**Two-wheeled teaching robot with a load-sensing fork**

**Who and why**
- Pupils from about eight, in robotics classes. They build a small two-wheeled robot car and program it to notice a parcel on its fork and deliver it.
- Schools want a machine that can be taken apart and rebuilt every term.

**Volume and cost**
- 20,000 a year.
- Works cost at most 25 US dollars, without cells.

**Targets**
- Carries 350 g, with the parcel's centre anywhere from mid-fork to within 10 mm of the tips.
- Notices parcels from 250 g at mid-fork, with no adjustment by the pupil.
- Drives straight and turns on the spot with the parcel on, at 0.3 to 0.5 m/s.
- Stands in our classroom tray: 200 long, 160 wide, 165 mm high, cables included.
- At most 420 g with cells.
- Has a friendly figure's features that pupils can rearrange. Whatever sticks up takes a 1 N knock at its edge without staying bent.

**Use and environment**
- Desks and smooth indoor floors. Apart from what carries it, nothing comes closer to the floor than 1 mm.
- 6 V from AA cells (IEC LR6), which pupils change with the kit's tools.
- Toy safety to EN 71-1 and EN IEC 62115.

**Must fit our kit**
- Holes for M3 on a 10 mm grid on frames and 5 mm on boards; signal and motor plugs at 2.54 mm pitch.
- Tools: one cross screwdriver and one spanner, 5 and 5.5 mm.
- No soldering, glue or grease in the classroom.
- Structural parts can be used again in other builds.

**Our shop**
- We have moulding, press work and board assembly. Regular suppliers do turning, die casting, rubber, extrusion, wire forming, sheet cutting, printing and sintering.

The designer's answer:

## What the parcel does to a light robot

Lengths count forward from the rear row of frame holes. The axle is at 25, the front supports at 110 and the fork tips at 153.5 mm. I expect 370 g with cells and a centre of mass about 13 mm ahead of the axle, at 38; both are estimates to be weighed.

| Parcel's centre | Load on both tyres | Load on front supports |
|---|---|---|
| none | 3.63 × 72/85 = 3.1 N | 0.6 N |
| 120, mid-fork | 3.1 − 3.43 × 10/85 = 2.7 N | 4.4 N |
| 145, near the tips | 3.1 − 3.43 × 35/85 = 1.7 N | 5.4 N |

The parcel lightens the driven wheels, so drag at the front supports matters more than motor power.

## Layout choices

| Question | Chosen | Alternative | Why it loses |
|---|---|---|---|
| Front support | two sliding domes | swivel castor | only 5 mm lies between frame and floor there |
| Cells | on a deck under the controller | laid flat behind the frame | the 60 mm holder makes the robot about 218 mm long; the limit is 200 |
| Frames | 1.6 mm glass-epoxy laminate | 1 mm steel sheet | 13,200 mm² of plate weighs 104 g instead of 39 g, so the robot reaches 435 g |
| Reduction | four stages, 110:1 | the first three only, 40:1 | 1.1 m/s; the limit is 0.5 |
| Load sensing | strips that rock on switches | strips bolted down, which must flex | too stiff, see below |

One central dome would fall between the two switch boards, which leave 3 mm. The domes therefore go to the frame's front corners.

The gearmotors lie back to back inside the track. The wheels measure 128 mm over their ribs, which leaves room in the tray for a loose cable loop.

## A fork that needs no setting

Each 17 × 77 mm strip lies on two 7 mm standoffs and on the button of a 0.5 N tactile switch. Step screws with 2 mm shoulders hold the 1.6 mm strip with 0.4 mm of play. Its own weight keeps it on the button, so there is no gap to adjust.

It tips about the standoffs' front edges at 82.5. The farther button touches 53 mm ahead of that. At mid-fork a strip needs 0.5 × 53/37.5 = 0.71 N, so a 145 g parcel closes both switches. Switches half as stiff again need about 215 g.

A bolted strip has a stiffness at the button of 3 × 20,000 × 5.8/51.5³ = 2.5 N/mm. Closing 0.25 mm then takes 0.6 N on top of the switch's 0.5 N. For two strips that is 230 g right over the buttons and well over 250 g at mid-fork. It would also need its gap set.

## Keeping grip while turning

The domes are 5 mm high and moulded in a PTFE-filled acetal, with friction of about 0.12. Driving straight then asks a tyre friction of 0.12 × 4.4/2.7 = 0.20, or 0.38 with the parcel near the tips.

On the spot, the domes drag 92 mm from the turning centre and the tyres push at 58 mm. That asks 0.31, or 0.60 near the tips. With the tyres' own scrub I estimate 0.37 and 0.76. Domes with a friction of 0.2 would ask 1.0 near the tips before any scrub. The tyres are natural rubber for the same reason.

## One gearmotor for both sides

Cost decides this: the unit is symmetrical, so one set of moulds serves left and right, turned over.

- **Motor:** a flat-sided 030 can, 16,000 rpm and 3 mN m stalled at 6 V.
- **Gears:** 10:38, 10:35, 9:27 and 8:22, module 0.4 to 0.6. The last three stages share a 9 mm centre distance, so four gears turn on two 1.5 mm pins. Acetal runs on glass-filled nylon at every mesh.
- **Speed:** 16,000/109.7 = 146 rpm; on 53.6 mm tyres that is 0.41 m/s unloaded.
- **Torque at each wheel:** 0.048 N m running and 3 × 109.7 × 0.55 = 181 N mm stalled. A tyre with 1.5 N on it slips at 1.5 × 0.8 × 26.8 = 32 N mm, so pushing against a wall cannot stall the motor, but a hand can.
- **Teeth:** stalled, the output gear sees 181/6.6 = 27 N on a 4.1 mm face. I estimate root stress below 50 MPa, to be tested.
- **Bearings:** the output gear runs in a 7.05 mm bore in the cover and on its pin, whose 6.5 mm deep seat helps to carry the overhung wheel.
- **Wheel joint:** a 5 mm hexagon with two barbs, pushed on by hand.

The closed case keeps grease in and fingers out. Four tapped steel angles, all alike, hold the two units to the frame.

## Stacking and figure

The gearmotors reach 27.4 mm above the frame. The deck therefore stands on 35 mm standoffs. The controller stands 20 mm above the deck, with the cells between them.

Two steel uprights at the controller's rear edge carry 41 mm discs as ears. A 1 N knock at a disc's top edge bends an upright's foot at its first screw hole by 77 N mm. On a section of 4.8 × 1 mm that is 96 MPa, and DC01 yields from about 140.

## Pieces and how they are made

| Pieces | Material | Process and what it asks |
|---|---|---|
| Base frame, deck, fork strips | FR4 | drilled and routed in stacked panels; flat, round holes, no mould |
| Controller, driver and switch boards | FR4 | etched and soldered; break-off tabs on the edges |
| Motor angles, uprights | DC01 steel, nickel plated | progressive die; constant strip width, one bend |
| Discs, wheels, cases and covers | ABS | injection moulded; draft, even walls |
| Pinion, second and output gears, domes | acetal | injection moulded |
| First and third gears | PA6-GF30 | injection moulded; gate stub sunk in a dimple |
| Tyres | natural rubber | compression moulded, parted at mid-tread |

Bought: motors, capacitors, pins, standoffs, screws, nuts, battery holder, connectors and switches. One M3 × 6 screw does 22 of the joints.

## Leads

Two flat three-wire cables run from the controller's inputs to the switch boards. The right one loops out ahead of the wheel to about 72 mm from the centre line. The motor leads leave their cases at the front, rise ahead of the controller and arch back to plugs at its rear. The battery plug is keyed. One way of the driver board's front socket is blocked, so that the board cannot be fitted the wrong way round.

## Building and servicing

The factory closes the gearmotors, fits the tyres and solders the boards. Pupils then work upward:

1. Gearmotors on their angles, switch boards and domes.
2. Fork, then the long standoffs.
3. Deck with holder and cells.
4. Controller with its uprights, driver board and plugs.
5. Discs and wheels.

To change cells, the controller comes off its four nuts.

## Check against the brief

- **Tray 200 × 160 × 165:** met; about 179 × 136 × 146 with the cable loop.
- **420 g:** met on the 370 g estimate; to be weighed.
- **350 g parcel:** met for strength and standing. A strip bends over the nearer button by 1.72 × 17.4 = 30 N mm, or 9.5 MPa across a row of holes; the laminate breaks above 300. With the parcel near the tips, the tyres keep 1.7 N.
- **Notices 250 g at mid-fork:** met, 145 g, or 215 g with stiff switches. Parcels pushed back against the step screws may go unnoticed.
- **0.3 to 0.5 m/s:** met at 6 V. Dome drag takes about 5% of stall torque, leaving about 0.39 m/s. Tired cells are slower: under about 4.7 V, or 1.17 V a cell, it misses 0.3 m/s with charge still left. Either the reduction must come down, or the buyer must agree a voltage at which cells are changed; that is not yet asked.
- **Driving straight with the parcel:** missed. Grip is met on estimated friction, but the model has no encoders, so straight runs drift. Each wheel needs an encoder before release, and the drift that remains is to be tested. Counting the wheel's eight spokes is too coarse: one spoke is 168/8 = 21 mm of travel, which over the 116 mm track turns the robot by 10°. Still to be worked out are a faster gear to count, room for its sensor in the closed case, and the leads to two free inputs.
- **Turning on the spot:** to be tested. The 0.76 needed near the tips is the weakest point, and dusty floors may defeat it. The tyres' assumed 0.8 leaves almost no margin, so the domes must move forward or weight back toward the axle.
- **1 mm floor clearance:** met, 1.5 mm under the screw heads beside the domes. The robot will not climb door sills.
- **Figure that pupils can rearrange:** met, the ears fit at six heights.
- **1 N knock:** met, 96 MPa.
- **6 V from AA cells, changed by pupils:** met with four cells, but there is no quick door.
- **Kit grid, plugs, tools, reuse, no soldering:** met, with 3.2 mm holes at 10 mm on frames and 5 mm on boards, signal and motor plugs at 2.54 mm, and hexagons of 5 and 5.5 mm; the driver board only plugs in and has no screw holes.
- **Rebuilt every term:** to be tested. The domes' self-formed threads and the wheels' barbs wear, so how many rebuilds they last must be found, and spares packed if too few.
- **EN 71-1 and EN IEC 62115:** to be tested.
- **25 dollars at 20,000 a year:** not costed; parts, moulds and labour must be added up before release. Served by laminate frames without moulds, one gearmotor for both sides, one angle for four places and one common screw.

Two more points stay open. There is no slip clutch, so the teeth must bear a stall; if one breaks in the test, the gears need wider faces or a clutch. With every gear size at its limit, the contact ratio falls to about 1.0 by estimate. The tip diameters or the limits on seats and bores must be reworked to raise it, and such gears must be run before release.

design.py (build123d, millimetres) builds the pieces and their assembly, and ends with product, the parts list, where each made piece names the folder of its shop programs. Its other words: bodies: what moves as one, the first standing still; joins: how the copies of a body hold; joints: a tree, each at 0 in the pose drawn; holds_by: the pair that keeps a setting, or hand, or load; stops: copies that meet at the end of a range; couples: gears, screws, belts and cables; followers: pushed along until they touch; rolls: how it runs on the floor; cables: drawn only; order: each copy with the way it comes from, and how far; show: about six seconds of the product at work; along: threaded on before the wire is fixed; carries: the load of its use; yearly: how many are made in a year; spec: the ratings, loads, sizes and flows of such a product; drives: what moves each axis; tools: tool points with their payload; tolerances: datums, sizes and fits that matter, by piece. Part 1 of 2:

FILE: design.py
"""Two-wheel screw-together teaching robot with a fork that senses its load.

Chassis sizes count from the top of the base frame and its rear row of holes: x along the axle, y forward, z up.
"""
import math

from build123d import *


# Kit standards
GRID, FINE = 10, 5  # hole pitch on frames, and on boards
HOLE = 3.2  # clearance for M3
LAMINATE = 1.6
M3, M3_PITCH, SCREW_L, SKID_SCREW_L, HOLDER_SCREW_L = 3, 0.5, 6, 5, 8
UPRIGHT_SCREW_L = 5  # it ends flush with its nut, 1.4 above the cells
STEP_D, STEP_L, STEP_THREAD_L, STEP_HOLE = 4, 2, 4, 4.3  # step screws seat on the standoffs and leave the fork strips free to rock
SCREW_HEAD_D, SCREW_HEAD_H = 6.3, 1.9  # JIS B 1111 binding head
SUNK_HEAD_D, SUNK_HEAD_H, SUNK_SEAT_D = 5.5, 1.65, 6.3  # ISO 7046, whose cross recess takes the kit's screwdriver, and its countersink
NUT_AF, NUT_H = 5.5, 2.4  # ISO 4032
CAP_NUT_H, CAP_NUT_R = 5, 2.5
CAP_NUT_PILOT, CAP_NUT_DEPTH = 2.5, 4  # the screw forms its own thread, which keeps the skid from working loose
STANDOFF_AF, STUD_L, STANDOFF_TURN = 5, 5, 25
LONG, MEDIUM, SHORT = 35, 20, 7  # standoff bodies
TAPPED_DEPTH = {LONG: 7, MEDIUM: 7, SHORT: 5.5}
DRAFT, LEAD_IN = 0.5, 0.3
BITES, BITE_PITCH, BITE_R, BITE_DEPTH = 7, 0.95, 0.5, 0.15  # what is left of a row of perforations where a board broke out of its panel

# Frames: width, length, corner radius, and the hole grid about the middle
BASE_W, BASE_L, BASE_R, BASE_Y = 78, 118, 4, 55
BASE_COLUMNS, BASE_ROWS = 8, 12  # and one more of each on the centre lines
DECK_W, DECK_L, DECK_R, DECK_Y = 39, 79, 1, 35
DECK_COLUMNS, DECK_ROWS = 4, 8
STRIP_W, STRIP_L, STRIP_R, STRIP_X, STRIP_Y = 17, 77, 0.8, 20, 115
STRIP_COLUMNS, STRIP_ROWS = 3, 8
PARCEL_KG, PARCEL_Y, PARCEL_FAR_Y = 0.35, 120, 145  # the fork's load; its centre as it lies on the free length of the tines, and at the farthest
DECK_Z = LONG
CONTROLLER_Z = DECK_Z + LAMINATE + MEDIUM
CONTROLLER_TOP = CONTROLLER_Z + LAMINATE
POSTS = [(x, y) for y in (0, 70) for x in (15, -15)]
STRIP_ROOT = STRIP_Y - (STRIP_ROWS - 1) * GRID / 2
STRIP_POSTS = [(side * STRIP_X + dx, STRIP_ROOT) for side in (1, -1) for dx in (FINE, -FINE)]
FRONT_ROW = BASE_Y + (BASE_ROWS - 1) * GRID / 2
SKIDS = [(35, FRONT_ROW), (-35, FRONT_ROW)]

# Motor angle
ANGLE_T, ANGLE_W, ANGLE_R = 1.2, 7.5, 1
ANGLE_X, ANGLE_FOOT, ANGLE_H = 40.7, 19.7, 25.3  # outer face from the centre line, foot length, height
ANGLE_FOOT_HOLES = (25, 35)  # from the centre line; the inner one takes the screw
ANGLE_ROWS = (10, 60)
COLLAR_H = 0.5  # drawn collars give the threads their length

# Upright and disc
UPRIGHT_T, UPRIGHT_W, UPRIGHT_R, UPRIGHT_X = 1, 8, 0.6, 25
UPRIGHT_BACK, UPRIGHT_FOOT, UPRIGHT_H = 5.2, 19.2, 61  # outer face behind the first foot hole, foot length, height
UPRIGHT_FIRST, UPRIGHT_HOLES, UPRIGHT_FOOT_HOLES = 6.5, 6, (0, GRID)
DISC_D, DISC_RIM_D, DISC_EDGE_R = 41, 36.4, 0.8
DISC_BACK, DISC_WEB, DISC_RELIEF = 0.4, 2.1, 0.5  # from the standoff's end; web; height of rim and pads
DISC_HOLE_R, DISC_PAIR, DISC_PAD_R, DISC_WAIST = 12.4, 50, 3.9, 4.6  # hole circle, degrees within a pair, pad, its neck
DISC_BORE_D, DISC_FLOOR, DISC_NOTCH_W, DISC_NOTCH = 7.6, 1.1, 2.6, 0.3
DISC_HUB_D, DISC_SOCKET, DISC_SOCKET_AF = 10, 3, 5.15  # hexagon socket that keys it on the standoff
DISC_TURN = {1: 30, -1: 110}

# Gearmotor, in its own frame: z along the output shaft from the seam under the gear cover, x toward the motor
AXLE_Y, AXLE_Z = 25, 17.3
CASE_L, CASE_W, CASE_R, CASE_MID, WALL = 40.6, 20.2, 1.6, 10, 1.2
CASE_H, END_COVER_H, GEAR_COVER_H = 20, 5.8, 11.7
EAR_Z, EAR_T, EAR_SPAN, EAR_W, EAR_R = 2.4, 2.5, 57, 17, 2.5
EAR_HOLE_SPAN, EAR_HOLE_PITCH = ANGLE_ROWS[1] - ANGLE_ROWS[0], 8.4
SEAM_X = ANGLE_X - EAR_Z
CASE_SCREW_D, CASE_SCREW_L, CASE_SCREW_X, CASE_SCREW_Y = 1.7, 30, 17.6, 7.3
CASE_SCREW_HEAD_D, CASE_SCREW_HEAD_H, CASE_SCREW_SINK = 3.2, 1.4, 1.2
CASE_SCREW_CLEAR, CASE_SCREW_PILOT, PILOT_DEPTH, POST_R = 2, 1.35, 9.3, 2.6
LEAD_SLOT_W, TONGUE_H, PLAY = 4, 3, 0.1
LEAD_GRIP = 0.5  # a bead on the front tongue pinches the lead
BULKHEAD, RIB, LIP_H, LUG_Y = 2, 1, 1, 3.7
CRADLE_L, CRADLE_MOUTH, CRADLE_GRIP, CRADLE_PRESS = 10, 0.6, 4, 0.03  # it guides the motor by its flats, and grips it over the last stretch only
JOURNAL_D, BEARING_D, BEARING_BOSS_D, BOSS_TOP = 6.85, 7.05, 10.6, 13.5
PIN_D, PIN_L, PIN_SEAT_D, PIN_BOSS_D, GEAR_BORE = 1.5, 16, 1.54, 3.6, 1.57  # the idler pin slips into the cover, and both pins are captive once that is on
PIN_FIT_D, PIN_BAND = 1.5, 0.035  # the pins are a push fit in the case; these seats and the gears' bores are held to this band each way, so that the teeth stay in mesh
IDLER_PIN_Z, THRUST_H, END_PLAY = -3.7, 0.4, 0.1
PIN_ROOM = 0.7  # over each pin's end, for the 0.5 that ISO 8734 allows on its length
AXLE_PIN_L, AXLE_PIN_Z, AXLE_BOSS_D = 18, -6.5, 4.4  # its deep seat takes the overhung wheel's load
SHAFT_AF, SHAFT_L, SHAFT_CORE_D = 5, 9, 2
GRIP_L, SLIT_W, SLIT_Z, BARB_H, BARB_W = 7.3, 2.6, 3.5, 0.35, 2.6  # the hexagon is whole where it carries the wheel; its slit end snaps through the hub
SEAT_TAPER = 2 * GRIP_L * math.tan(math.radians(DRAFT))  # shaft and seat are so much wider at the shoulder
MOTOR_D, MOTOR_FLATS, MOTOR_L, MOTOR_BOSS_D, MOTOR_BOSS_H = 15.5, 12, 18.6, 5.5, 1.2  # 030 can motor, whose flats take its torque
MOTOR_SHAFT_D, MOTOR_SHAFT_L, MOTOR_TAB_Y, MOTOR_TAB_L = 1.5, 4.4, 4, 3.2
KNURL_D, KNURL_TEETH = 1.58, 12  # straight knurl on the shaft's end
MOTOR_RPM, MOTOR_STALL, MOTOR_RATED, MOTOR_OHMS, GEAR_EFFICIENCY = 16000, 0.003, 0.0008, 5.5, 0.55  # at 6 V, N m

# Greased spur train, sized for a stalled motor: each stage's teeth and module, and its wheel's underside and face width
PRESSURE_ANGLE, SHIFT, BACKLASH = 25, 0.25, 0.08
STAGES = [(10, 38), (10, 35), (9, 27), (8, 22)]
MODULES = [0.4, 0.4, 0.5, 0.6]
WHEEL_LEVELS = [(0.5, 1), (1.8, 1.2), (3.3, 2.3), (5.9, 4.1)]
PINION_Z, PINION_H, PINION_BORE, TRAIN_TOP = -0.5, 3.7, 1.49, 10.1
PINION_SEAT = MOTOR_SHAFT_L - BULKHEAD - PINION_Z  # blind, so that the pinion stops on the shaft's end, clear of the motor's boss
PINION_CAP_D = 3.1  # the teeth end with the shaft, and only this plain cap rises to just below the level of the third gear's wheel
PINION_BORE_BAND = 0.05  # each way, so that the widest bore still grips the knurl
GATE_R, DIMPLE_D, DIMPLE_DEPTHS = 4, 2.2, (0.2, 0.4, 0.6)  # each cluster gear's gate lies in a dimple, where its stub clears the next wheel
RATIO = math.prod(wheel / pinion for pinion, wheel in STAGES)
IDLER_PIN_TOP, AXLE_PIN_TOP = IDLER_PIN_Z + PIN_L + PIN_ROOM, AXLE_PIN_Z + AXLE_PIN_L + PIN_ROOM  # floors of the blind seats over the pins
IDLER_X = MODULES[1] * sum(STAGES[1]) / 2  # the last three stages share this centre distance
MOTOR_X = IDLER_X + MODULES[0] * sum(STAGES[0]) / 2

# Wheel and tyre, from the wheel's inner side
WHEEL_X, TYRE_D, TYRE_EDGE_R = 53, 53.6, 1.2
TYRE_STRETCH = 0.5  # on the radius
RIM_D, RIM_BORE, RIM_W = 44, 40.6, 9.4
BEAD_H, FLANGE_W, KEY_W = 0.6, 1.6, 3  # the tyre's inner bead lies between the rim's flanges and two keys
WEB_T, SPOKES, SPOKE_W, GROOVE_W, SPOKE_RIB_H = 2.6, 8, 7.6, 2.3, 1.5
WINDOW_R, CENTRE_R, HUB_D, HUB_BLEND, HUB_AF, HUB_MOUTH_AF = 11.8, 3.9, 9.4, 1.5, SHAFT_AF + 0.05, 5.9
NUT_CIRCLE_R, NUT_POCKET_AF, NUT_POCKET_DEPTH = 10, 5.7, 2.8
WHEEL_TURN = 11

# Battery holder for four IEC LR6 cells
HOLDER_W, HOLDER_L, HOLDER_H, HOLDER_R, HOLDER_Y = 59, 60.4, 15, 1.5, 33.5
HOLDER_WALL, HOLDER_FLOOR, CELL_PITCH = 1.2, 1.9, 14.5
CELL_D, CELL_L, CELL_NUB_D, CELL_NUB_H = 14.3, 50.3, 5.1, 1.2
CONTACT_T, CONTACT_W, STUD_H, STUD_CUP, SPRING_WIRE, SPRING_PRELOAD = 0.4, 8, 0.6, 0.6, 0.6, 0.4
HOLDER_SCREWS = [(5, 20), (-5, 50)]
HOLDER_Z = DECK_Z + LAMINATE
CELL_Z = HOLDER_FLOOR + CELL_D / 2
CELLS = [((k - 1.5) * CELL_PITCH, (-1) ** k) for k in range(4)]  # place along y, and the side of the plus pole
CONTACT_X = HOLDER_W / 2 - HOLDER_WALL
CELL_PLUS_X = CONTACT_X - CONTACT_T - STUD_H

# Boards and their connectors: 0.64 mm square pins at 2.54 mm pitch
PITCH, PIN, PIN_OUT, PIN_TAIL, PIN_HOLE, SOCKET_H = 2.54, 0.64, 6, 3, 1, 8.5
PLUG_H, PLUG_T, WIRE_D, PIN_GRIP = 14, 2.5, 1.3, 0.6  # contacts and bars close to 0.6 on a pin
CONTROLLER_W, CONTROLLER_L, CONTROLLER_R, CONTROLLER_RING = 58, 78, 4, (11, 15)
CONTROLLER_TABS = [(0, -CONTROLLER_L / 2), *((CONTROLLER_W / 2, y) for y in (-27.5, 27.5))]
PORT_X = 15.1
# header: middle on the chassis, pins along x, pins along y
HEADERS = {
    "right motor": (16.6, 8.8, 2, 2), "left motor": (-16.6, 8.8, 2, 2),
    "servo ports": (PORT_X, 19.6, 3, 2), "outputs": (PORT_X, 31.4, 3, 5),
    "inputs 1-4": (PORT_X, 48.2, 3, 4), "inputs 5-7": (PORT_X, 60, 3, 3),
    "download": (-16.6, 27, 2, 2), "programming": (-17.6, 18, 3, 2),
}
DRIVER_W, DRIVER_L, DRIVER_R, DRIVER_AT = 23, 24.6, 0.5, (-1.2, 17.6)
DRIVER_TABS = [(0, -DRIVER_L / 2)]
DRIVER_SOCKETS, DRIVER_PINS = [(1.6, 7.5), (-4.3, 27.6)], 6
DRIVER_KEY = 3  # this way of the front socket is blocked and its pin left out, so that the board seats neither turned round nor offset
DRIVER_Z = CONTROLLER_TOP + SOCKET_H + PITCH
POWER_PITCH, POWER_W, POWER_L, POWER_H, POWER_PLUG_TOP = 2.5, 5.6, 7.4, 8, 11.5
BATTERY_SOCKET_AT, MAIN_SWITCH_AT, LAMP_SOCKET_AT = (-17.2, 61.7), (-8.3, 61.8), (7.2, 25.8)  # the first two leave room for a 9 mm nut driver at the front left post
MAIN_SWITCH_W, MAIN_SWITCH_H, MAIN_SWITCH_TOP = 8.5, 8.5, 14
MAIN_STEM, MAIN_TRAVEL, MAIN_LATCHED, MAIN_PIN_PITCH, MAIN_PIN_ROWS = 3.3, 2.5, 1.5, 2.5, 5
SENSOR_W, SENSOR_L, SENSOR_R, SENSOR_RING = 27, 47, 3.5, (5, 9)
SENSOR_X, SENSOR_Y, SENSOR_Z = 15, 130, -2 * LAMINATE
SENSOR_TABS = [(0, -SENSOR_L / 2), (0, SENSOR_L / 2), (-SENSOR_W / 2, -16.5)]
SENSOR_TAIL = LAMINATE + 0.4  # leads are cropped short, so that they run no lower than the boards' front edge
SENSOR_HEADER_AT, ELBOW = (2.5, 6.5), 1.5  # on the left board; the right one is turned round
TACT_AT, TACT_W, TACT_H, TACT_TOP, TACT_D, TACT_TRAVEL, TACT_LEGS = (-5.5, -4), 6, 3.5, 8.5, 3.5, 0.25, (4.5, 6.5)
TACT_NEWTONS, TACT_EDGE = 0.5, 0.15  # a light-touch switch
SENSOR_SCREWS = [(side * SENSOR_X + dx, FRONT_ROW) for side in (1, -1) for dx in (GRID, -GRID)]

# The chassis leans forward until the two cap nuts touch the floor
SKID_AHEAD, SKID_BELOW = FRONT_ROW - AXLE_Y, AXLE_Z + LAMINATE + CAP_NUT_H - CAP_NUT_R
LEAN = math.degrees(math.asin((TYRE_D / 2 - CAP_NUT_R) / math.hypot(SKID_AHEAD, SKID_BELOW)) - math.atan2(SKID_BELOW, SKID_AHEAD))
CHASSIS = Pos(0, 0, TYRE_D / 2) * Rot(-LEAN, 0, 0) * Pos(0, -AXLE_Y, -AXLE_Z)

UP, DOWN = (Align.CENTER, Align.CENTER, Align.MIN), (Align.CENTER, Align.CENTER, Align.MAX)


# ---------------------------------------------------------------- hole patterns and outlines

def row(count, pitch):
    return [(k - (count - 1) / 2) * pitch for k in range(count)]


def grid(columns, rows, pitch=PITCH, at=(0, 0)):
    return [(at[0] + x, at[1] + y) for y in row(rows, pitch) for x in row(columns, pitch)]


def ring(columns, rows):
    """The mounting holes round the edge of a board."""
    xs, ys = row(columns, FINE), row(rows, FINE)
    return [(x, y) for y in ys for x in xs if x in (xs[0], xs[-1]) or y in (ys[0], ys[-1])]


def on_controller(at):
    return at[0], at[1] - DECK_Y


def on_driver(at):
    return at[0] - DRIVER_AT[0], at[1] - DRIVER_AT[1]


def power_pins(at=(0, 0)):
    return grid(1, 2, POWER_PITCH, at)


def driver_pins(at=(0, 0), keyed=False):
    return [p for k, p in enumerate(grid(DRIVER_PINS, 1, at=at)) if not (keyed and k == DRIVER_KEY)]


def main_switch_pins(at=(0, 0)):
    return [(at[0] + x, at[1] + y) for y in row(2, MAIN_PIN_ROWS) for x in row(3, MAIN_PIN_PITCH)]


def tact_pins(at=(0, 0)):
    return [(at[0] + x, at[1] + y) for y in row(2, TACT_LEGS[1]) for x in row(2, TACT_LEGS[0])]


BASE_HOLES = [(x, y) for y in (*row(BASE_ROWS, GRID), 0) for x in (*row(BASE_COLUMNS, GRID), 0)]
DECK_HOLES = grid(DECK_COLUMNS, DECK_ROWS, GRID)
SENSOR_HOLES = [(x, y) for x, y in ring(*SENSOR_RING) if x > -GRID or abs(y) == SENSOR_Y - FRONT_ROW]  # none along the plug's edge
STRIP_PIVOTS = [(x, STRIP_ROOT - STRIP_Y) for x in (FINE, -FINE)]
STRIP_HOLES = [(x, y) for y in (*row(STRIP_ROWS, GRID), 0) for x in row(STRIP_COLUMNS, FINE) if (x, y) not in STRIP_PIVOTS]
CASE_SCREWS = [(CASE_MID + x, y) for x in (-CASE_SCREW_X, CASE_SCREW_X) for y in (-CASE_SCREW_Y, CASE_SCREW_Y)]
EAR_HOLES = [(CASE_MID + x, y) for x in row(2, EAR_HOLE_SPAN) for y in row(2, EAR_HOLE_PITCH)]
SEAM_INSET = CASE_H * math.tan(math.radians(DRAFT))  # by how much the case has narrowed at the gear cover


def hexagon(across_flats, **more):
    with BuildSketch(mode=Mode.PRIVATE) as outline:
        RegularPolygon(across_flats / 2, 6, major_radius=False, **more)
    return outline.sketch


def polar(radius, degrees):
    return radius * math.cos(math.radians(degrees)), radius * math.sin(math.radians(degrees))


def turned(*profile):
    """A solid of revolution about z from its (radius, height) corners."""
    with BuildPart(mode=Mode.PRIVATE) as body:
        with BuildSketch(Plane.XZ):
            Polygon(*profile, align=None)
        revolve(axis=Axis.Z)
    return body.part


# ---------------------------------------------------------------- laminate frames and boards

def board_outline(width, length, corner, tabs=()):
    """tabs: the middle of each break-off tab, on the edge."""
    out = BITE_R - BITE_DEPTH
    with BuildSketch(mode=Mode.PRIVATE) as outline:
        RectangleRounded(width, length, corner)
        for x, y in tabs:
            on_side = abs(x) == width / 2
            with Locations(*[(x + math.copysign(out, x), y + d) if on_side else (x + d, y + math.copysign(out, y)) for d in row(BITES, BITE_PITCH)]):
                Circle(BITE_R, mode=Mode.SUBTRACT)
    return outline.sketch


def laminate(width, length, corner, holes, pin_holes=(), tabs=(), pivots=()):
    with BuildPart() as plate:
        with BuildSketch():
            add(board_outline(width, length, corner, tabs))
            for places, size in ((holes, HOLE), (pin_holes, PIN_HOLE), (pivots, STEP_HOLE)):
                if places:
                    with Locations(*places):
                        Circle(size / 2, mode=Mode.SUBTRACT)
        extrude(amount=LAMINATE)
    return plate.part


def make_base_frame():
    return laminate(BASE_W, BASE_L, BASE_R, BASE_HOLES)


def make_deck():
    return laminate(DECK_W, DECK_L, DECK_R, DECK_HOLES)


def make_fork_strip():
    return laminate(STRIP_W, STRIP_L, STRIP_R, STRIP_HOLES, pivots=STRIP_PIVOTS)


def make_controller_board():
    pins = [p for x, y, columns, rows in HEADERS.values() for p in grid(columns, rows, at=on_controller((x, y)))]
    pins += [p for at, keyed in zip(DRIVER_SOCKETS, (False, True)) for p in driver_pins(on_controller(at), keyed)]
    pins += power_pins(on_controller(BATTERY_SOCKET_AT)) + main_switch_pins(on_controller(MAIN_SWITCH_AT))
    return laminate(CONTROLLER_W, CONTROLLER_L, CONTROLLER_R, ring(*CONTROLLER_RING), pins, CONTROLLER_TABS)


def make_driver_board():
    pins = [p for at, keyed in zip(DRIVER_SOCKETS, (False, True)) for p in driver_pins(on_driver(at), keyed)] + power_pins(on_driver(LAMP_SOCKET_AT))
    return laminate(DRIVER_W, DRIVER_L, DRIVER_R, (), pins, DRIVER_TABS)


def make_switch_board():
    return laminate(SENSOR_W, SENSOR_L, SENSOR_R, SENSOR_HOLES, grid(1, 3, at=SENSOR_HEADER_AT) + tact_pins(TACT_AT), SENSOR_TABS)


# ---------------------------------------------------------------- stamped angles

def bent_strip(width, thickness, radius, foot, height):
    """An L with its outer corner on the x axis, the foot along +y and the leg up."""
    with BuildPart(mode=Mode.PRIVATE) as strip:
        with BuildSketch(Plane.YZ) as section:
            Polygon((0, 0), (foot, 0), (foot, thickness), (thickness, thickness), (thickness, height), (0, height), align=None)
            fillet(section.vertices().sort_by_distance((thickness, thickness, 0))[0], radius)
            fillet(section.vertices().sort_by_distance((0, 0, 0))[0], radius + thickness)
        extrude(amount=width / 2, both=True)
    return strip.part


def make_motor_angle():
    foot_holes = [Location((0, ANGLE_X - x, 0)) for x in ANGLE_FOOT_HOLES]
    leg_holes = [Location((0, 0, AXLE_Z + z), (-90, 0, 0)) for z in row(2, EAR_HOLE_PITCH)]
    with BuildPart() as angle:
        add(bent_strip(ANGLE_W, ANGLE_T, ANGLE_R, ANGLE_FOOT, ANGLE_H))
        with Locations(*foot_holes, *leg_holes):  # drawn collars, tapped M3
            Cylinder((M3 + ANGLE_T) / 2, ANGLE_T + COLLAR_H, align=UP)
            Cylinder(M3 / 2, ANGLE_T + COLLAR_H, align=UP, mode=Mode.SUBTRACT)
    return angle.part


def make_upright():
    foot_holes = [Location((0, UPRIGHT_BACK + y, 0)) for y in UPRIGHT_FOOT_HOLES]
    leg_holes = [Location((0, 0, UPRIGHT_FIRST + k * GRID), (-90, 0, 0)) for k in range(UPRIGHT_HOLES)]
    with BuildPart() as upright:
        add(bent_strip(UPRIGHT_W, UPRIGHT_T, UPRIGHT_R, UPRIGHT_FOOT, UPRIGHT_H))
        with Locations(*foot_holes, *leg_holes):
            Cylinder(HOLE / 2, UPRIGHT_T, align=UP, mode=Mode.SUBTRACT)
    return upright.part


# ---------------------------------------------------------------- disc, wheel, tyre, skid

def disc_pad():
    """The waisted pad round one pair of holes, which lie along y."""
    half = DISC_HOLE_R * math.sin(math.radians(DISC_PAIR / 2))
    neck = DISC_WAIST / 2
    hollow = (half**2 + neck**2 - DISC_PAD_R**2) / (2 * (DISC_PAD_R - neck))
    share = DISC_PAD_R / (DISC_PAD_R + hollow)
    x, y = (neck + hollow) * share, half * (1 - share)
    with BuildSketch(mode=Mode.PRIVATE) as pad:
        with BuildLine():
            for s in (1, -1):
                ThreePointArc((x, s * y), (0, s * (half + DISC_PAD_R)), (-x, s * y))
                ThreePointArc((s * x, y), (s * neck, 0), (s * x, -y))
        make_face()
    return pad.sketch


def make_disc():
    face = DISC_BACK + DISC_WEB
    with BuildPart() as disc:
        with Locations((0, 0, DISC_BACK)):
            Cylinder(DISC_D / 2, DISC_WEB + DISC_RELIEF, align=UP)
        fillet(disc.edges().sort_by(Axis.Z)[-1], DISC_EDGE_R)
        with BuildSketch(Plane.XY.offset(face)):
            Circle(DISC_RIM_D / 2)
            with PolarLocations(DISC_HOLE_R * math.cos(math.radians(DISC_PAIR / 2)), 3):
                add(disc_pad(), mode=Mode.SUBTRACT)
        extrude(amount=DISC_RELIEF, mode=Mode.SUBTRACT)
        with PolarLocations(DISC_D / 2, 3):
            Box(2 * DISC_NOTCH, DISC_NOTCH_W, 4 * face, mode=Mode.SUBTRACT)
        with BuildSketch(Plane.XY.offset(DISC_BACK)):
            Circle(DISC_HUB_D / 2)
        extrude(amount=-DISC_BACK - DISC_SOCKET, taper=2)
        extrude(hexagon(DISC_SOCKET_AF), -DISC_SOCKET, mode=Mode.SUBTRACT)
        add(turned((0, -DISC_SOCKET), (3.3, -DISC_SOCKET), (2.5, 0.8 - DISC_SOCKET), (0, 0.8 - DISC_SOCKET)), mode=Mode.SUBTRACT)  # lead-in
        with Locations((0, 0, DISC_FLOOR)):
            Cylinder(DISC_BORE_D / 2, face, align=UP, mode=Mode.SUBTRACT)
        with Locations((0, 0), *[polar(DISC_HOLE_R, pad + a) for pad in (0, 120, 240) for a in row(2, DISC_PAIR)]):
            Cylinder(HOLE / 2, 4 * face, mode=Mode.SUBTRACT)
    return disc.part


def between_spokes(offset, inner, outer):
    """Corners of the wedge about +x whose sides run at this offset from two neighbouring spokes, cut off at inner and outer."""
    half = math.radians(180 / SPOKES)
    near, far = (x * math.tan(half) - offset / math.cos(half) for x in (inner, outer))
    return [(inner, -near), (outer, -far), (outer, far), (inner, near)]


def rim_outline():
    """The tyre's seat: a shallow channel between two flanges."""
    rim, floor = RIM_D / 2, RIM_D / 2 - BEAD_H
    return [(rim, 0), (rim, FLANGE_W), (floor, FLANGE_W + BEAD_H), (floor, RIM_W - FLANGE_W - BEAD_H), (rim, RIM_W - FLANGE_W), (rim, RIM_W)]


def rim_keys(width, radius):
    """Two bars across the rim's channel, on +y and -y, that drive the tyre."""
    with BuildPart(mode=Mode.PRIVATE) as keys:
        with BuildSketch():
            Circle(radius)
            Circle(radius - 2 * BEAD_H, mode=Mode.SUBTRACT)
            Rectangle(width, 2 * RIM_D, mode=Mode.INTERSECT)
        extrude(amount=RIM_W)
    return keys.part


def make_wheel():
    rim, bore, web, top, gap = RIM_D / 2, RIM_BORE / 2, RIM_W - WEB_T, RIM_W + SPOKE_RIB_H, 180 / SPOKES
    taper, step = web * math.tan(math.radians(2 * DRAFT)), (HUB_MOUTH_AF - HUB_AF) / 2
    with BuildPart() as wheel:
        add(turned((0, 0), (HUB_D / 2 - taper, 0), (HUB_D / 2, web), (bore, web), (bore + taper, 0), *rim_outline(), (0, RIM_W)))
        fillet(wheel.edges().filter_by(GeomType.CIRCLE).sort_by_distance((0, 0, web))[0], HUB_BLEND)
        add(rim_keys(KEY_W, rim))
        with BuildSketch(Plane.XY.offset(web)):  # windows
            with PolarLocations(0, SPOKES, gap):
                Polygon(*between_spokes(SPOKE_W / 2, WINDOW_R, rim), align=None)
            Circle(bore, mode=Mode.INTERSECT)
        extrude(amount=WEB_T, taper=2 * DRAFT, mode=Mode.SUBTRACT)
        with BuildPart():  # a V-shaped rib round each window leaves a groove along each spoke
            outer, inner = between_spokes(GROOVE_W / 2, CENTRE_R, rim), between_spokes(SPOKE_W / 2 - PLAY, WINDOW_R - PLAY, rim)
            with BuildSketch(Plane.XY.offset(RIM_W)):
                with PolarLocations(0, SPOKES, gap):
                    Polygon(outer[0], outer[1], inner[1], inner[0], inner[3], inner[2], outer[2], outer[3], align=None)
            extrude(amount=SPOKE_RIB_H, taper=3)
            add(turned((0, RIM_W), (bore - PLAY, RIM_W), (bore - SPOKE_RIB_H, top), (0, top)), mode=Mode.INTERSECT)
        with BuildSketch(Plane.XY.offset(web)):  # pockets for M3 nuts
            with PolarLocations(NUT_CIRCLE_R, SPOKES):
                add(hexagon(NUT_POCKET_AF))
        extrude(amount=NUT_POCKET_DEPTH, mode=Mode.SUBTRACT)
        with Locations((0, 0, web)), PolarLocations(NUT_CIRCLE_R, SPOKES):
            Cylinder(HOLE / 2, top, align=UP, mode=Mode.SUBTRACT)
        for z, across_flats in ((0, HUB_AF + SEAT_TAPER + 2 * LEAD_IN), (LEAD_IN, HUB_AF + SEAT_TAPER), (GRIP_L, HUB_AF), (GRIP_L + step, HUB_MOUTH_AF), (RIM_W, HUB_MOUTH_AF + PLAY)):
            with BuildSketch(Plane.XY.offset(z)):  # lead-in, seat, and a 45 degree step for the shaft's barbs
                add(hexagon(across_flats))
        loft(ruled=True, mode=Mode.SUBTRACT)
    return wheel.part


def make_tyre():
    """Moulded under the rim's size, so that it grips; a chamfer leads it over the flange."""
    seat = [(r - TYRE_STRETCH, min(max(z, TYRE_STRETCH), RIM_W - TYRE_STRETCH)) for r, z in rim_outline()]
    with BuildPart() as tyre:
        with BuildSketch(Plane.XZ) as section:
            Polygon((RIM_D / 2, RIM_W), *seat[::-1], (RIM_D / 2, 0), (TYRE_D / 2, 0), (TYRE_D / 2, RIM_W), align=None)
            fillet(section.vertices().group_by(Axis.X)[-1], TYRE_EDGE_R)
        revolve(axis=Axis.Z)
        add(rim_keys(KEY_W + PLAY, RIM_D / 2 - TYRE_STRETCH), mode=Mode.SUBTRACT)
    return tyre.part


def make_cap_nut():
    """The skid: a moulded cap nut that the kit's spanner fits."""
    pilot = CAP_NUT_PILOT / 2
    with BuildPart() as nut:
        extrude(hexagon(NUT_AF), NUT_H)
        with BuildSketch(Plane.XZ):
            with BuildLine():
                Polyline((0, CAP_NUT_H), (0, NUT_H), (CAP_NUT_R, NUT_H), (CAP_NUT_R, CAP_NUT_H - CAP_NUT_R))
                RadiusArc((CAP_NUT_R, CAP_NUT_H - CAP_NUT_R), (0, CAP_NUT_H), -CAP_NUT_R)
            make_face()
        revolve(axis=Axis.Z)
        add(turned((0, 0), (pilot + LEAD_IN, 0), (pilot, LEAD_IN), (pilot, CAP_NUT_DEPTH - 0.5), (pilot - 0.5, CAP_NUT_DEPTH), (0, CAP_NUT_DEPTH)), mode=Mode.SUBTRACT)
    return nut.part


# ---------------------------------------------------------------- gearmotor case

def drafted_block(x, y, length, width, corner, z, height, angle=DRAFT):
    """A block with round corners that narrows from z through height."""
    with BuildPart(mode=Mode.PRIVATE) as block:
        with BuildSketch(Plane.XY.offset(z)):
            with Locations((x, y)):
                RectangleRounded(length, width, corner)
        extrude(amount=height)
        if angle:
            draft(block.faces().filter_by(Plane.XY, reverse=True), Plane.XY.offset(z), math.copysign(angle, height))
    return block.part


def case_block(z, height, inset, angle=DRAFT):
    """The case's outline, inset all round."""
    return drafted_block(CASE_MID, 0, CASE_L - 2 * inset, CASE_W - 2 * inset, max(CASE_R - inset, 0.5), z, height, angle)


def case_room(z, height, inset):
    """The room inside a shell that is open at z, less the four screw posts."""
    with BuildPart(mode=Mode.PRIVATE) as room:
        add(case_block(z, height, inset + WALL))
        for x, y in CASE_SCREWS:
            middle = x + math.copysign(POST_R, x - CASE_MID), y + math.copysign(POST_R, y)
            add(drafted_block(*middle, 4 * POST_R, 4 * POST_R, POST_R, z + height, -height), mode=Mode.SUBTRACT)
    return room.part


def motor_outline(grow=0):
    """The can seen along its shaft, with its flats toward +x and -x."""
    with BuildSketch(mode=Mode.PRIVATE) as outline:
        Circle(MOTOR_D / 2 + grow)
        Rectangle(MOTOR_FLATS + 2 * grow, 2 * MOTOR_D, mode=Mode.INTERSECT)
    return outline.sketch


def lip(length, width):
    """A locating lip that stands on z = 0, with a lead-in all round."""
    with BuildPart(mode=Mode.PRIVATE) as block:
        Box(length, width, LIP_H, align=UP)
        chamfer(block.edges().group_by(Axis.Z)[-1], LEAD_IN)
    return block.part


def make_motor_case():
    inner_l, inner_w = CASE_L / 2 - WALL - SEAM_INSET, CASE_W / 2 - WALL - SEAM_INSET
    with BuildPart() as case:
        add(case_block(-CASE_H, CASE_H, 0))
        add(case_room(-CASE_H, CASE_H - BULKHEAD, 0), mode=Mode.SUBTRACT)
        with BuildPart():  # cradle: a cross wall and a rib on the motor's flats, and a rib on each round side
            across, mouth, far_wall = 2 * inner_w + WALL, -BULKHEAD - CRADLE_L, CASE_MID + inner_l + WALL / 2
            with BuildSketch(Plane.XY.offset(-BULKHEAD)):
                with Locations((MOTOR_X - (MOTOR_FLATS + RIB) / 2, 0)):
                    Rectangle(RIB + 4 * PLAY, across)
                with Locations((MOTOR_X, 0)):
                    Rectangle(RIB, across)
                    Rectangle(far_wall - MOTOR_X, RIB, align=(Align.MIN, Align.CENTER))
            extrude(amount=-CRADLE_L, taper=DRAFT)
            for z, grow in ((0, -CRADLE_PRESS), (-BULKHEAD - CRADLE_GRIP, -CRADLE_PRESS), (mouth + 1, PLAY), (mouth, CRADLE_MOUTH)):
                with BuildSketch(Plane.XY.offset(z)):
                    with Locations((MOTOR_X, 0)):
                        add(motor_outline(grow))
            loft(ruled=True, mode=Mode.SUBTRACT)
        with Locations(*[(CASE_MID + s * (CASE_L - WALL) / 2, 0, -CASE_H) for s in (1, -1)]):  # tongues that close the lead slots down to a window
            Box(WALL, LEAD_SLOT_W - 2 * PLAY, TONGUE_H, align=DOWN)
        with BuildSketch(Plane.XY.offset(-CASE_H - TONGUE_H)):  # bead that pinches the lead
            with Locations((CASE_MID + (CASE_L - WALL) / 2, 0)):
                Rectangle(WALL, LEAD_SLOT_W - 2 * PLAY)
        extrude(amount=-LEAD_GRIP, taper=30)
        with Locations(*[(CASE_MID + s * (inner_l - PLAY - RIB / 2), 0) for s in (1, -1)]):  # lips that locate the gear cover
            add(lip(RIB, 2 * LUG_Y))
        with Locations(*[(CASE_MID + x, s * (inner_w - PLAY - RIB / 2)) for x in (-11, 11) for s in (1, -1)]):
            add(lip(6, RIB))
        with BuildSketch():  # crescent that carries the second gear past the first
            Circle(3)
            with Locations((IDLER_X, 0)):
                Circle(IDLER_X, mode=Mode.SUBTRACT)
            Circle(PIN_SEAT_D / 2 + LEAD_IN + PLAY, mode=Mode.SUBTRACT)
        extrude(amount=WHEEL_LEVELS[1][0] - END_PLAY)
        with Locations((IDLER_X, 0)):
            Cylinder(PIN_BOSS_D / 2, THRUST_H, align=UP)
        with BuildSketch(Plane.XY.offset(-BULKHEAD)):
            Circle(AXLE_BOSS_D / 2)
        extrude(amount=AXLE_PIN_Z + BULKHEAD - WALL, taper=2 * DRAFT)
        with BuildSketch(Plane.XY.offset(-BULKHEAD)):  # the idler pin's boss, tied to the cradle's wall
            with Locations((IDLER_X, 0)):
                Circle(PIN_BOSS_D / 2)
                Rectangle(MOTOR_X - (MOTOR_FLATS + RIB) / 2 - IDLER_X, PIN_BOSS_D, align=(Align.MIN, Align.CENTER))
        extrude(amount=IDLER_PIN_Z + BULKHEAD - WALL, taper=2 * DRAFT)
        for x, floor, mouth in ((IDLER_X, IDLER_PIN_Z, THRUST_H), (0, AXLE_PIN_Z, 0)):
            with Locations((x, 0)):
                add(turned((0, floor), (PIN_FIT_D / 2, floor), (PIN_FIT_D / 2, mouth - LEAD_IN), (PIN_FIT_D / 2 + LEAD_IN, mouth), (0, mouth)), mode=Mode.SUBTRACT)
        with Locations((MOTOR_X, 0)):
            pilot = (MOTOR_BOSS_D + PLAY) / 2
            add(turned((0, 0), (0, -BULKHEAD), (pilot + LEAD_IN, -BULKHEAD), (pilot, LEAD_IN - BULKHEAD), (pilot, 0)), mode=Mode.SUBTRACT)
        with Locations(*CASE_SCREWS):  # cored from both ends
            narrow, wide = CASE_SCREW_CLEAR / 2, CASE_SCREW_CLEAR / 2 + PLAY
            add(turned((0, 0), (wide, 0), (narrow, -CASE_H / 2), (wide, -CASE_H), (0, -CASE_H)), mode=Mode.SUBTRACT)
    return case.part


def make_gear_cover():
    ceiling = GEAR_COVER_H - WALL
    with BuildPart() as cover:
        add(case_block(0, EAR_Z, SEAM_INSET, angle=0))
        add(case_block(EAR_Z, GEAR_COVER_H - EAR_Z, SEAM_INSET))
        fillet(cover.faces().sort_by(Axis.Z)[-1].edges(), 0.8)
        with BuildSketch(Plane.XY.offset(EAR_Z)):
            with Locations((CASE_MID, 0)):
                RectangleRounded(EAR_SPAN, EAR_W, EAR_R)
            with Locations(*EAR_HOLES):
                Circle(HOLE / 2, mode=Mode.SUBTRACT)
        extrude(amount=EAR_T)
        add(case_room(0, ceiling, SEAM_INSET), mode=Mode.SUBTRACT)
        with Locations((0, 0, GEAR_COVER_H)):
            Cylinder(BEARING_BOSS_D / 2, BOSS_TOP - GEAR_COVER_H, align=UP)
        with Locations((IDLER_X, 0, GEAR_COVER_H)):
            Cylinder(PIN_BOSS_D / 2, IDLER_PIN_TOP + RIB - GEAR_COVER_H, align=UP)
        with Locations((IDLER_X, 0, ceiling)):
            Cylinder(PIN_BOSS_D / 2, ceiling - TRAIN_TOP - PLAY, align=DOWN)
        add(turned((0, ceiling), (BEARING_D / 2 + LEAD_IN, ceiling), (BEARING_D / 2, ceiling + LEAD_IN), (BEARING_D / 2, BOSS_TOP), (0, BOSS_TOP)), mode=Mode.SUBTRACT)
        with Locations((IDLER_X, 0)):
            seat, mouth = PIN_SEAT_D / 2, TRAIN_TOP + PLAY
            add(turned((0, mouth), (seat + LEAD_IN, mouth), (seat, mouth + LEAD_IN), (seat, IDLER_PIN_TOP), (0, IDLER_PIN_TOP)), mode=Mode.SUBTRACT)
        with Locations(*CASE_SCREWS):
            mouth, floor = CASE_SCREW_PILOT / 2 + PLAY / 2, CASE_SCREW_PILOT / 2 - PLAY / 2
            add(turned((0, 0), (CASE_SCREW_CLEAR / 2, 0), (mouth, 0.6), (floor, PILOT_DEPTH), (0, PILOT_DEPTH)), mode=Mode.SUBTRACT)
    return cover.part


def make_end_cover():
    rim, bottom = -CASE_H, -CASE_H - END_COVER_H
    inner_l, inner_w, depth = CASE_L / 2 - WALL, CASE_W / 2 - WALL, END_COVER_H - WALL
    with BuildPart() as cover:
        add(case_block(rim, -END_COVER_H, 0))
        fillet(cover.faces().sort_by(Axis.Z)[0].edges(), 0.4)
        add(case_room(rim, -depth, 0), mode=Mode.SUBTRACT)
        for s in (1, -1):
            add(drafted_block(MOTOR_X, s * (inner_w - 1.5), RIB + 2 * PLAY, 4, 0.3, bottom + WALL, -BULKHEAD - MOTOR_L - bottom - WALL))  # holds the motor up against the bulkhead
            for y in row(2, 2 * LUG_Y):  # lugs that locate the cover in the case, on ribs from its floor
                add(drafted_block(CASE_MID + s * (inner_l - 0.4), y + math.copysign(0.6, y), 1.8, 2.6, 0.2, bottom + WALL, depth))
                with Locations((CASE_MID + s * (inner_l - PLAY - RIB / 2), y, rim)):
                    add(lip(RIB, RIB))
        with Locations((CASE_MID, 0, bottom + WALL)):  # lead slots, one at each end
            Box(2 * CASE_L, LEAD_SLOT_W, TONGUE_H / 2 + PLAY, align=UP, mode=Mode.SUBTRACT)
        with Locations((CASE_MID, 0, rim)):
            Box(2 * CASE_L, LEAD_SLOT_W + PLAY, TONGUE_H, align=DOWN, mode=Mode.SUBTRACT)
        with Locations(*[(x, y, bottom) for x, y in CASE_SCREWS]):
            Cylinder(CASE_SCREW_HEAD_D / 2 + PLAY, CASE_SCREW_SINK, align=UP, mode=Mode.SUBTRACT)
        with Locations(*[(x, y, rim) for x, y in CASE_SCREWS]):
            add(turned((0, 0), (0, -END_COVER_H), (CASE_SCREW_CLEAR / 2, -END_COVER_H), (CASE_SCREW_CLEAR / 2 + PLAY, 0)), mode=Mode.SUBTRACT)
    return cover.part


# ---------------------------------------------------------------- gears

def spur(teeth, module, shift, first):
    """Involute outline with a tooth at the angle first; each flank is one arc. Pinions are shifted out and topped."""
    pitch, alpha = module * teeth / 2, math.radians(PRESSURE_ANGLE)
    base, root = pitch * math.cos(alpha), pitch + module * (shift - 1.25)
    tip = pitch + module * (shift + (0.9 if shift > 0 else 1))
    thickness = module * (math.pi / 2 + 2 * shift * math.tan(alpha)) - BACKLASH / 2
    start = max(base, root)

    def half(radius):
        angle = math.acos(min(base / radius, 1))
        return math.degrees(thickness / (2 * pitch) + math.tan(alpha) - alpha - math.tan(angle) + angle)

    flank = [(r, half(r)) for r in (start, 0.55 * start + 0.45 * tip, tip)]
    edges = []
    for k in range(teeth):
        middle, step = first + k * 360 / teeth, 360 / teeth
        rising, falling = [polar(r, middle - a) for r, a in flank], [polar(r, middle + a) for r, a in flank]
        feet = [polar(root, middle + a) for a in (-half(start), half(start), step - half(start))]
        edges += [Edge.make_three_point_arc(*rising), Edge.make_line(rising[2], falling[2]), Edge.make_three_point_arc(*falling), Edge.make_line(feet[1], feet[2])]
        if start > root:
            edges += [Edge.make_line(feet[0], rising[0]), Edge.make_line(falling[0], feet[1])]
    return Face(Wire(edges))


def gear_wheel(stage, meshes_at):
    """The driven wheel of a stage, at its level, with a gap toward its pinion."""
    teeth, (z, width) = STAGES[stage][1], WHEEL_LEVELS[stage]
    return Solid.extrude(spur(teeth, MODULES[stage], -SHIFT, meshes_at + 180 / teeth).moved(Pos(0, 0, z)), (0, 0, width))


def gear_bore(low, high):
    radius = GEAR_BORE / 2
    return turned((0, low), (radius + 0.2, low), (radius, low + 0.2), (radius, high), (0, high))


def cluster_gear(stage, wheel_meshes_at, pinion_meshes_at):
    """A wheel with the next stage's pinion on top; that pinion's end carries the next gear on the same pin."""
    z, width = WHEEL_LEVELS[stage]
    top = WHEEL_LEVELS[stage + 2][0] - END_PLAY if stage < 2 else TRAIN_TOP
    with BuildPart() as gear:
        add(gear_wheel(stage, wheel_meshes_at))
        extrude(spur(STAGES[stage + 1][0], MODULES[stage + 1], SHIFT, pinion_meshes_at).moved(Pos(0, 0, z + width)), top - z - width, dir=(0, 0, 1))
        add(gear_bore(z, top), mode=Mode.SUBTRACT)
        with Locations((-GATE_R, 0, z)):
            Cone(DIMPLE_D / 2, DIMPLE_D / 2 - DIMPLE_DEPTHS[stage] / 2, DIMPLE_DEPTHS[stage], align=UP, mode=Mode.SUBTRACT)
    return gear.part


def make_first_gear():
    return cluster_gear(0, 0, 180)


def make_second_gear():
    return cluster_gear(1, 0, 0)


def make_third_gear():
    return cluster_gear(2, 180, 180)


def make_pinion():
    with BuildPart() as pinion:
        extrude(spur(STAGES[0][0], MODULES[0], SHIFT, 180), PINION_SEAT, dir=(0, 0, 1))
        with BuildSketch(Plane.XY.offset(PINION_SEAT)):
            Circle(PINION_CAP_D / 2)
        extrude(amount=PINION_H - PINION_SEAT, taper=2 * DRAFT)
        grip = PINION_BORE / 2
        add(turned((0, 0), (grip + LEAD_IN, 0), (grip, LEAD_IN), (grip, PINION_SEAT), (0, PINION_SEAT)), mode=Mode.SUBTRACT)
    return pinion.part


def make_output_gear():
    z, width = WHEEL_LEVELS[3]
    collar, shoulder, journal = GEAR_COVER_H - WALL - PLAY, WHEEL_X - SEAM_X, JOURNAL_D / 2
    end, flat, catch = shoulder + SHAFT_L, SHAFT_AF / 2, shoulder + GRIP_L
    with BuildPart() as gear:
        add(gear_wheel(3, -WHEEL_TURN))
        add(turned((0, z + width), (journal + 1.2, z + width), (journal + 1.2, collar), (journal, collar), (journal, shoulder - 0.2), (journal - 0.2, shoulder), (0, shoulder)))
        with BuildPart():  # hexagon shaft for the wheel
            with BuildSketch(Plane.XY.offset(shoulder)):
                add(hexagon(SHAFT_AF + SEAT_TAPER))
            extrude(amount=SHAFT_L, taper=DRAFT)
            add(turned((0, shoulder), (3, shoulder), (3, end - 1), (flat - PLAY, end), (0, end)), mode=Mode.INTERSECT)
        with BuildSketch(Plane.YZ):  # two barbs: 20 degrees on, and 45 degrees off so that a hand can pull the wheel off again
            half = [(flat - PLAY, catch - PLAY), (flat + BARB_H, catch + BARB_H), (flat + BARB_H, catch + BARB_H + 0.2), (flat - PLAY, end)]
            Polygon(*half, *[(-y, level) for y, level in half[::-1]], align=None)
        extrude(amount=BARB_W / 2, both=True)
        with BuildSketch(Plane.YZ):  # the slit that lets them give
            root = shoulder + SLIT_Z + SLIT_W / 2
            Polygon((-SLIT_W / 2, root), (SLIT_W / 2, root), (SLIT_W / 2 + PLAY, end), (-SLIT_W / 2 - PLAY, end), align=None)
            with Locations((0, root)):
                Circle(SLIT_W / 2)
        extrude(amount=SHAFT_AF, both=True, mode=Mode.SUBTRACT)
        add(gear_bore(z, AXLE_PIN_TOP), mode=Mode.SUBTRACT)
        add(turned((2.2, z), (4.3, z), (4.1, z + width / 2), (2.4, z + width / 2)), mode=Mode.SUBTRACT)  # cored out under the collar; the gate lies in this recess
        add(turned((0, AXLE_PIN_TOP + WALL), (SHAFT_CORE_D / 2 - PLAY, AXLE_PIN_TOP + WALL), (SHAFT_CORE_D / 2, end), (0, end)), mode=Mode.SUBTRACT)
    return gear.part


# ---------------------------------------------------------------- bought: motor and fasteners

def make_motor():
    with BuildPart() as motor:
        extrude(motor_outline(), -MOTOR_L)
        chamfer(motor.edges().filter_by(Axis.Z, reverse=True), LEAD_IN)
        with Locations((0, 0, -MOTOR_L / 2)):
            Cylinder(MOTOR_BOSS_D / 2, MOTOR_L + 2 * MOTOR_BOSS_H)
        with Locations(*[(0, y, -MOTOR_L) for y in (MOTOR_TAB_Y, -MOTOR_TAB_Y)]):
            Box(2, 0.4, MOTOR_TAB_L, align=DOWN)
        with Locations((0, 0, 1 - MOTOR_L)):
            Cylinder(MOTOR_SHAFT_D / 2 + 0.02, 2 * MOTOR_L, align=UP, mode=Mode.SUBTRACT)
    return motor.part


def make_motor_shaft():
    with BuildPart() as shaft:
        with Locations((0, 0, MOTOR_SHAFT_L)):
            Cylinder(MOTOR_SHAFT_D / 2, MOTOR_SHAFT_L + MOTOR_L - 1.1, align=DOWN)
        chamfer(shaft.edges().sort_by(Axis.Z)[-1], 0.2)
        with BuildSketch(Plane.XY.offset(BULKHEAD + PINION_Z + LEAD_IN)):
            Polygon(*[polar(MOTOR_SHAFT_D / 2 - 0.05 if k % 2 else KNURL_D / 2, k * 180 / KNURL_TEETH) for k in range(2 * KNURL_TEETH)], align=None)
        extrude(amount=PINION_SEAT - 2 * LEAD_IN)
    return shaft.part


def make_capacitor():
    with BuildPart() as capacitor:
        Cylinder(1.1, 3.6, rotation=(90, 0, 0))
        fillet(capacitor.edges().filter_by(GeomType.CIRCLE), 0.5)
        Cylinder(0.25, 2 * MOTOR_TAB_Y - 0.4, rotation=(90, 0, 0))
    return capacitor.part


def dowel(length):
    with BuildPart() as pin:
        Cylinder(PIN_D / 2, length, align=UP)
        chamfer(pin.edges().filter_by(GeomType.CIRCLE), 0.15)
    return pin.part


def make_gear_pin():
    return dowel(PIN_L)


def make_axle_pin():
    return dowel(AXLE_PIN_L)


def pan_screw(d, length, head_d, head_h, point):
    with BuildPart() as screw:
        with BuildSketch(Plane.XZ):
            with BuildLine():
                Polyline((0, head_h), (0, -length), (max(d / 2 - point, 0.2), -length), (d / 2, point - length), (d / 2, 0), (head_d / 2, 0), (head_d / 2, 0.45 * head_h))
                RadiusArc((head_d / 2, 0.45 * head_h), (0.2 * head_d, head_h), -0.6 * head_d)
                Line((0.2 * head_d, head_h), (0, head_h))
            make_face()
        revolve(axis=Axis.Z)
        with BuildSketch(Plane.XZ):  # cross recess
            Polygon((-0.27 * head_d, head_h), (-0.08 * head_d, 0.3 * head_h), (0.08 * head_d, 0.3 * head_h), (0.27 * head_d, head_h), align=None)
        slot = extrude(amount=0.06 * head_d, both=True, mode=Mode.SUBTRACT)
        add(slot, rotation=(0, 0, 90), mode=Mode.SUBTRACT)
    return screw.part


def make_screw():
    return pan_screw(M3, SCREW_L, SCREW_HEAD_D, SCREW_HEAD_H, 0.35)


def make_skid_screw():
    return pan_screw(M3, SKID_SCREW_L, SCREW_HEAD_D, SCREW_HEAD_H, 0.35)


def make_upright_screw():
    return pan_screw(M3, UPRIGHT_SCREW_L, SCREW_HEAD_D, SCREW_HEAD_H, 0.35)


def make_step_screw():
    with BuildPart() as screw:
        add(pan_screw(M3, STEP_L + STEP_THREAD_L, SCREW_HEAD_D, SCREW_HEAD_H, 0.35))
        Cylinder(STEP_D / 2, STEP_L, align=DOWN)
    return screw.part


def make_case_screw():
    return pan_screw(CASE_SCREW_D, CASE_SCREW_L, CASE_SCREW_HEAD_D, CASE_SCREW_HEAD_H, 1.35)


def make_holder_screw():
    with BuildPart() as screw:
        add(turned((0, 0), (0, -HOLDER_SCREW_L), (M3 / 2 - 0.3, -HOLDER_SCREW_L), (M3 / 2, 0.3 - HOLDER_SCREW_L), (M3 / 2, -SUNK_HEAD_H),
                   (SUNK_HEAD_D / 2, (SUNK_HEAD_D - SUNK_SEAT_D) / 2), (SUNK_HEAD_D / 2, 0)))
        with BuildSketch(Plane.XZ):  # cross recess
            Polygon((-1.6, 0), (-0.5, -SUNK_HEAD_H), (0.5, -SUNK_HEAD_H), (1.6, 0), align=None)
        slot = extrude(amount=0.35, both=True, mode=Mode.SUBTRACT)
        add(slot, rotation=(0, 0, 90), mode=Mode.SUBTRACT)
    return screw.part


def hexagon_bar(across_flats, length):
    flat, corner = across_flats / 2, across_flats * 0.6
    with BuildPart(mode=Mode.PRIVATE) as bar:
        extrude(hexagon(across_flats), length)
        add(turned((0, 0), (flat - 0.05, 0), (corner, 0.35), (corner, length - 0.35), (flat - 0.05, length), (0, length)), mode=Mode.INTERSECT)
    return bar.part

def make_nut():
    with BuildPart() as nut:
        add(hexagon_bar(NUT_AF, NUT_H))
        Cylinder(M3 / 2, NUT_H, align=UP, mode=Mode.SUBTRACT)
    return nut.part


def standoff(length):
    """The stud points down from z = 0; the tapped hole is on top."""
    with BuildPart() as post:
        add(hexagon_bar(STANDOFF_AF, length))
        add(turned((0, 0), (0, -STUD_L), (M3 / 2 - 0.35, -STUD_L), (M3 / 2, 0.35 - STUD_L), (M3 / 2, 0)))
        with Locations((0, 0, length)):
            Cylinder(M3 / 2, TAPPED_DEPTH[length], align=DOWN, mode=Mode.SUBTRACT)
    return post.part


def make_long_standoff():
    return standoff(LONG)


def make_medium_standoff():
    return standoff(MEDIUM)


def make_short_standoff():
    return standoff(SHORT)


# ---------------------------------------------------------------- bought: battery holder and cells

def make_battery_holder():
    inside_w, inside_l = HOLDER_W - 2 * HOLDER_WALL, HOLDER_L - 2 * HOLDER_WALL
    with BuildPart() as tray:
        with BuildSketch():
            RectangleRounded(HOLDER_W, HOLDER_L, HOLDER_R)
        extrude(amount=HOLDER_H)
        with Locations((0, 0, HOLDER_FLOOR)):
            Box(inside_w, inside_l, HOLDER_H, align=UP, mode=Mode.SUBTRACT)
        with Locations(*[(x, y, HOLDER_FLOOR) for x in (-17, 17) for y in row(3, CELL_PITCH)]):  # low ribs part the cells
            Box(12, 1.2, 4, align=UP)
        for z, high in ((2.2, 4.8), (8.4, 3.4)):  # windows behind the link plates
            with Locations(*[(CONTACT_X, y, z) for y in (-CELL_PITCH, CELL_PITCH)], (-CONTACT_X, 0, z)):
                Box(4 * HOLDER_WALL, 6, high, align=UP, mode=Mode.SUBTRACT)
        with Locations((CONTACT_X, 0, HOLDER_FLOOR), *[(-CONTACT_X, y, HOLDER_FLOOR) for y in (-CELL_PITCH, CELL_PITCH)]):
            Box(4 * HOLDER_WALL, 2.6, 10, align=UP, mode=Mode.SUBTRACT)
        with Locations(*[(x, 0, 4) for x in (-14, 14)]):  # slits free the fingers that grip the outer cells
            Box(0.9, 2 * HOLDER_L, HOLDER_H, align=UP, mode=Mode.SUBTRACT)
        with Locations(*[(x, s * HOLDER_L / 2, 4) for x in (-5, 5) for s in (1, -1)]):
            Box(0.5, 0.6, HOLDER_H, align=UP, mode=Mode.SUBTRACT)
        with Locations(*[Location((-CONTACT_X, y, CELL_Z), (0, 90, 0)) for y, _ in (CELLS[0], CELLS[3])]):  # eyelets of the two leads
            Cylinder(1.2, 4 * HOLDER_WALL, mode=Mode.SUBTRACT)
        with Locations(*[(x, y - HOLDER_Y, HOLDER_FLOOR) for x, y in HOLDER_SCREWS]):
            CounterSinkHole(HOLE / 2, SUNK_SEAT_D / 2, counter_sink_angle=90)
    return tray.part


def contact_spring():
    """Conical spring on a contact plate; it reaches a little into the cell's place, so that it presses."""
    height = CONTACT_X + CELL_PLUS_X - CELL_L + SPRING_PRELOAD - CONTACT_T - SPRING_WIRE / 2
    coil = Helix(pitch=height / 3, height=height, radius=3.2, center=(0, 0, CONTACT_T), cone_angle=-12, mode=Mode.PRIVATE)
    with BuildPart(mode=Mode.PRIVATE) as spring:
        with BuildSketch(Plane(coil @ 0, z_dir=coil % 0)):
            Circle(SPRING_WIRE / 2)
        sweep(path=coil, is_frenet=True)
    return spring.part


def contact(spring_at=None, stud_at=None):
    """A plate on the holder's end wall (z = 0) with a spring, a stud or both; a single one has an eyelet for its lead."""
    link = spring_at is not None and stud_at is not None
    with BuildPart(mode=Mode.PRIVATE) as plate:
        with BuildSketch():
            RectangleRounded(CONTACT_W, CONTACT_W + CELL_PITCH * link, 2)
        extrude(amount=CONTACT_T)
        if not link:
            Cylinder(1.2, HOLDER_WALL + 0.4, align=DOWN)
        if stud_at is not None:
            with Locations((0, stud_at, CONTACT_T)):
                Cylinder(CELL_NUB_D / 2 + 0.7, STUD_H + STUD_CUP, align=UP)
            with Locations((0, stud_at, CONTACT_T + STUD_H)):  # the spring seats the cell's plus pole in this cup
                Cylinder(CELL_NUB_D / 2 + PLAY, STUD_CUP, align=UP, mode=Mode.SUBTRACT)
        if spring_at is not None:
            with Locations((0, spring_at)):
                add(contact_spring())
    return plate.part


def make_holder_contacts():
    """Three links put the cells in series; the two single contacts carry the leads."""
    link = contact(CELL_PITCH / 2, -CELL_PITCH / 2)
    plates = [(contact(spring_at=0), -1, CELLS[0][0]), (link, 1, -CELL_PITCH), (link, -1, 0), (link, 1, CELL_PITCH), (contact(stud_at=0), -1, CELLS[3][0])]
    with BuildPart() as contacts:
        for plate, side, y in plates:
            with Locations(Location((side * CONTACT_X, y, CELL_Z), (0, -90 * side, 0))):
                add(plate)
    return contacts.part


def make_cell():
    with BuildPart() as cell:
        Cylinder(CELL_D / 2, CELL_L - CELL_NUB_H, align=UP)
        chamfer(cell.edges().filter_by(GeomType.CIRCLE), 0.45)
        Cylinder(CELL_NUB_D / 2, CELL_L, align=UP)
    return cell.part


# ---------------------------------------------------------------- bought: connectors and switches

def make_header_bar(columns, rows):
    with BuildPart() as bar:
        with BuildSketch():
            with Locations(*grid(columns, rows)):
                RegularPolygon(PITCH / 2 + 0.01, 8, major_radius=False, rotation=22.5)
            Rectangle(columns * PITCH - 1, rows * PITCH - 1)
            with Locations(*grid(columns, rows)):
                Rectangle(PIN_GRIP, PIN_GRIP, mode=Mode.SUBTRACT)
        extrude(amount=PITCH)
    return bar.part


def header_pins(places):
    with BuildPart() as pins:
        with Locations(*[(x, y, -PIN_TAIL) for x, y in places]):
            Box(PIN, PIN, PIN_TAIL + PITCH + PIN_OUT, align=UP)
        chamfer(pins.edges().group_by(Axis.Z)[-1], 0.15)
    return pins.part


def make_header_pins(columns, rows):
    return header_pins(grid(columns, rows))


def make_keyed_header_bar():
    return make_header_bar(DRIVER_PINS, 1)


def make_keyed_header_pins():
    return header_pins(driver_pins(keyed=True))


def make_angled_header_bar():
    with BuildPart() as bar:
        with Locations((-ELBOW - PITCH / 2, 0, PITCH / 2)):
            Box(PITCH, 3 * PITCH, PITCH)
            with Locations(*grid(1, 3)):
                Box(PITCH, PIN_GRIP, PIN_GRIP, mode=Mode.SUBTRACT)
    return bar.part


def make_angled_header_pins():
    half, tip, level = PIN / 2, -ELBOW - PITCH - PIN_OUT, PITCH / 2
    with BuildPart() as pins:
        with BuildSketch(*[Plane.XZ.offset(y) for y in row(3, PITCH)]) as bent:
            Polygon((half, -SENSOR_TAIL), (half, level + half), (tip, level + half), (tip, level - half), (-half, level - half), (-half, -SENSOR_TAIL), align=None)
            fillet(bent.vertices().sort_by_distance((half, level + half, 0))[0], PIN)
        extrude(amount=half, both=True)
    return pins.part
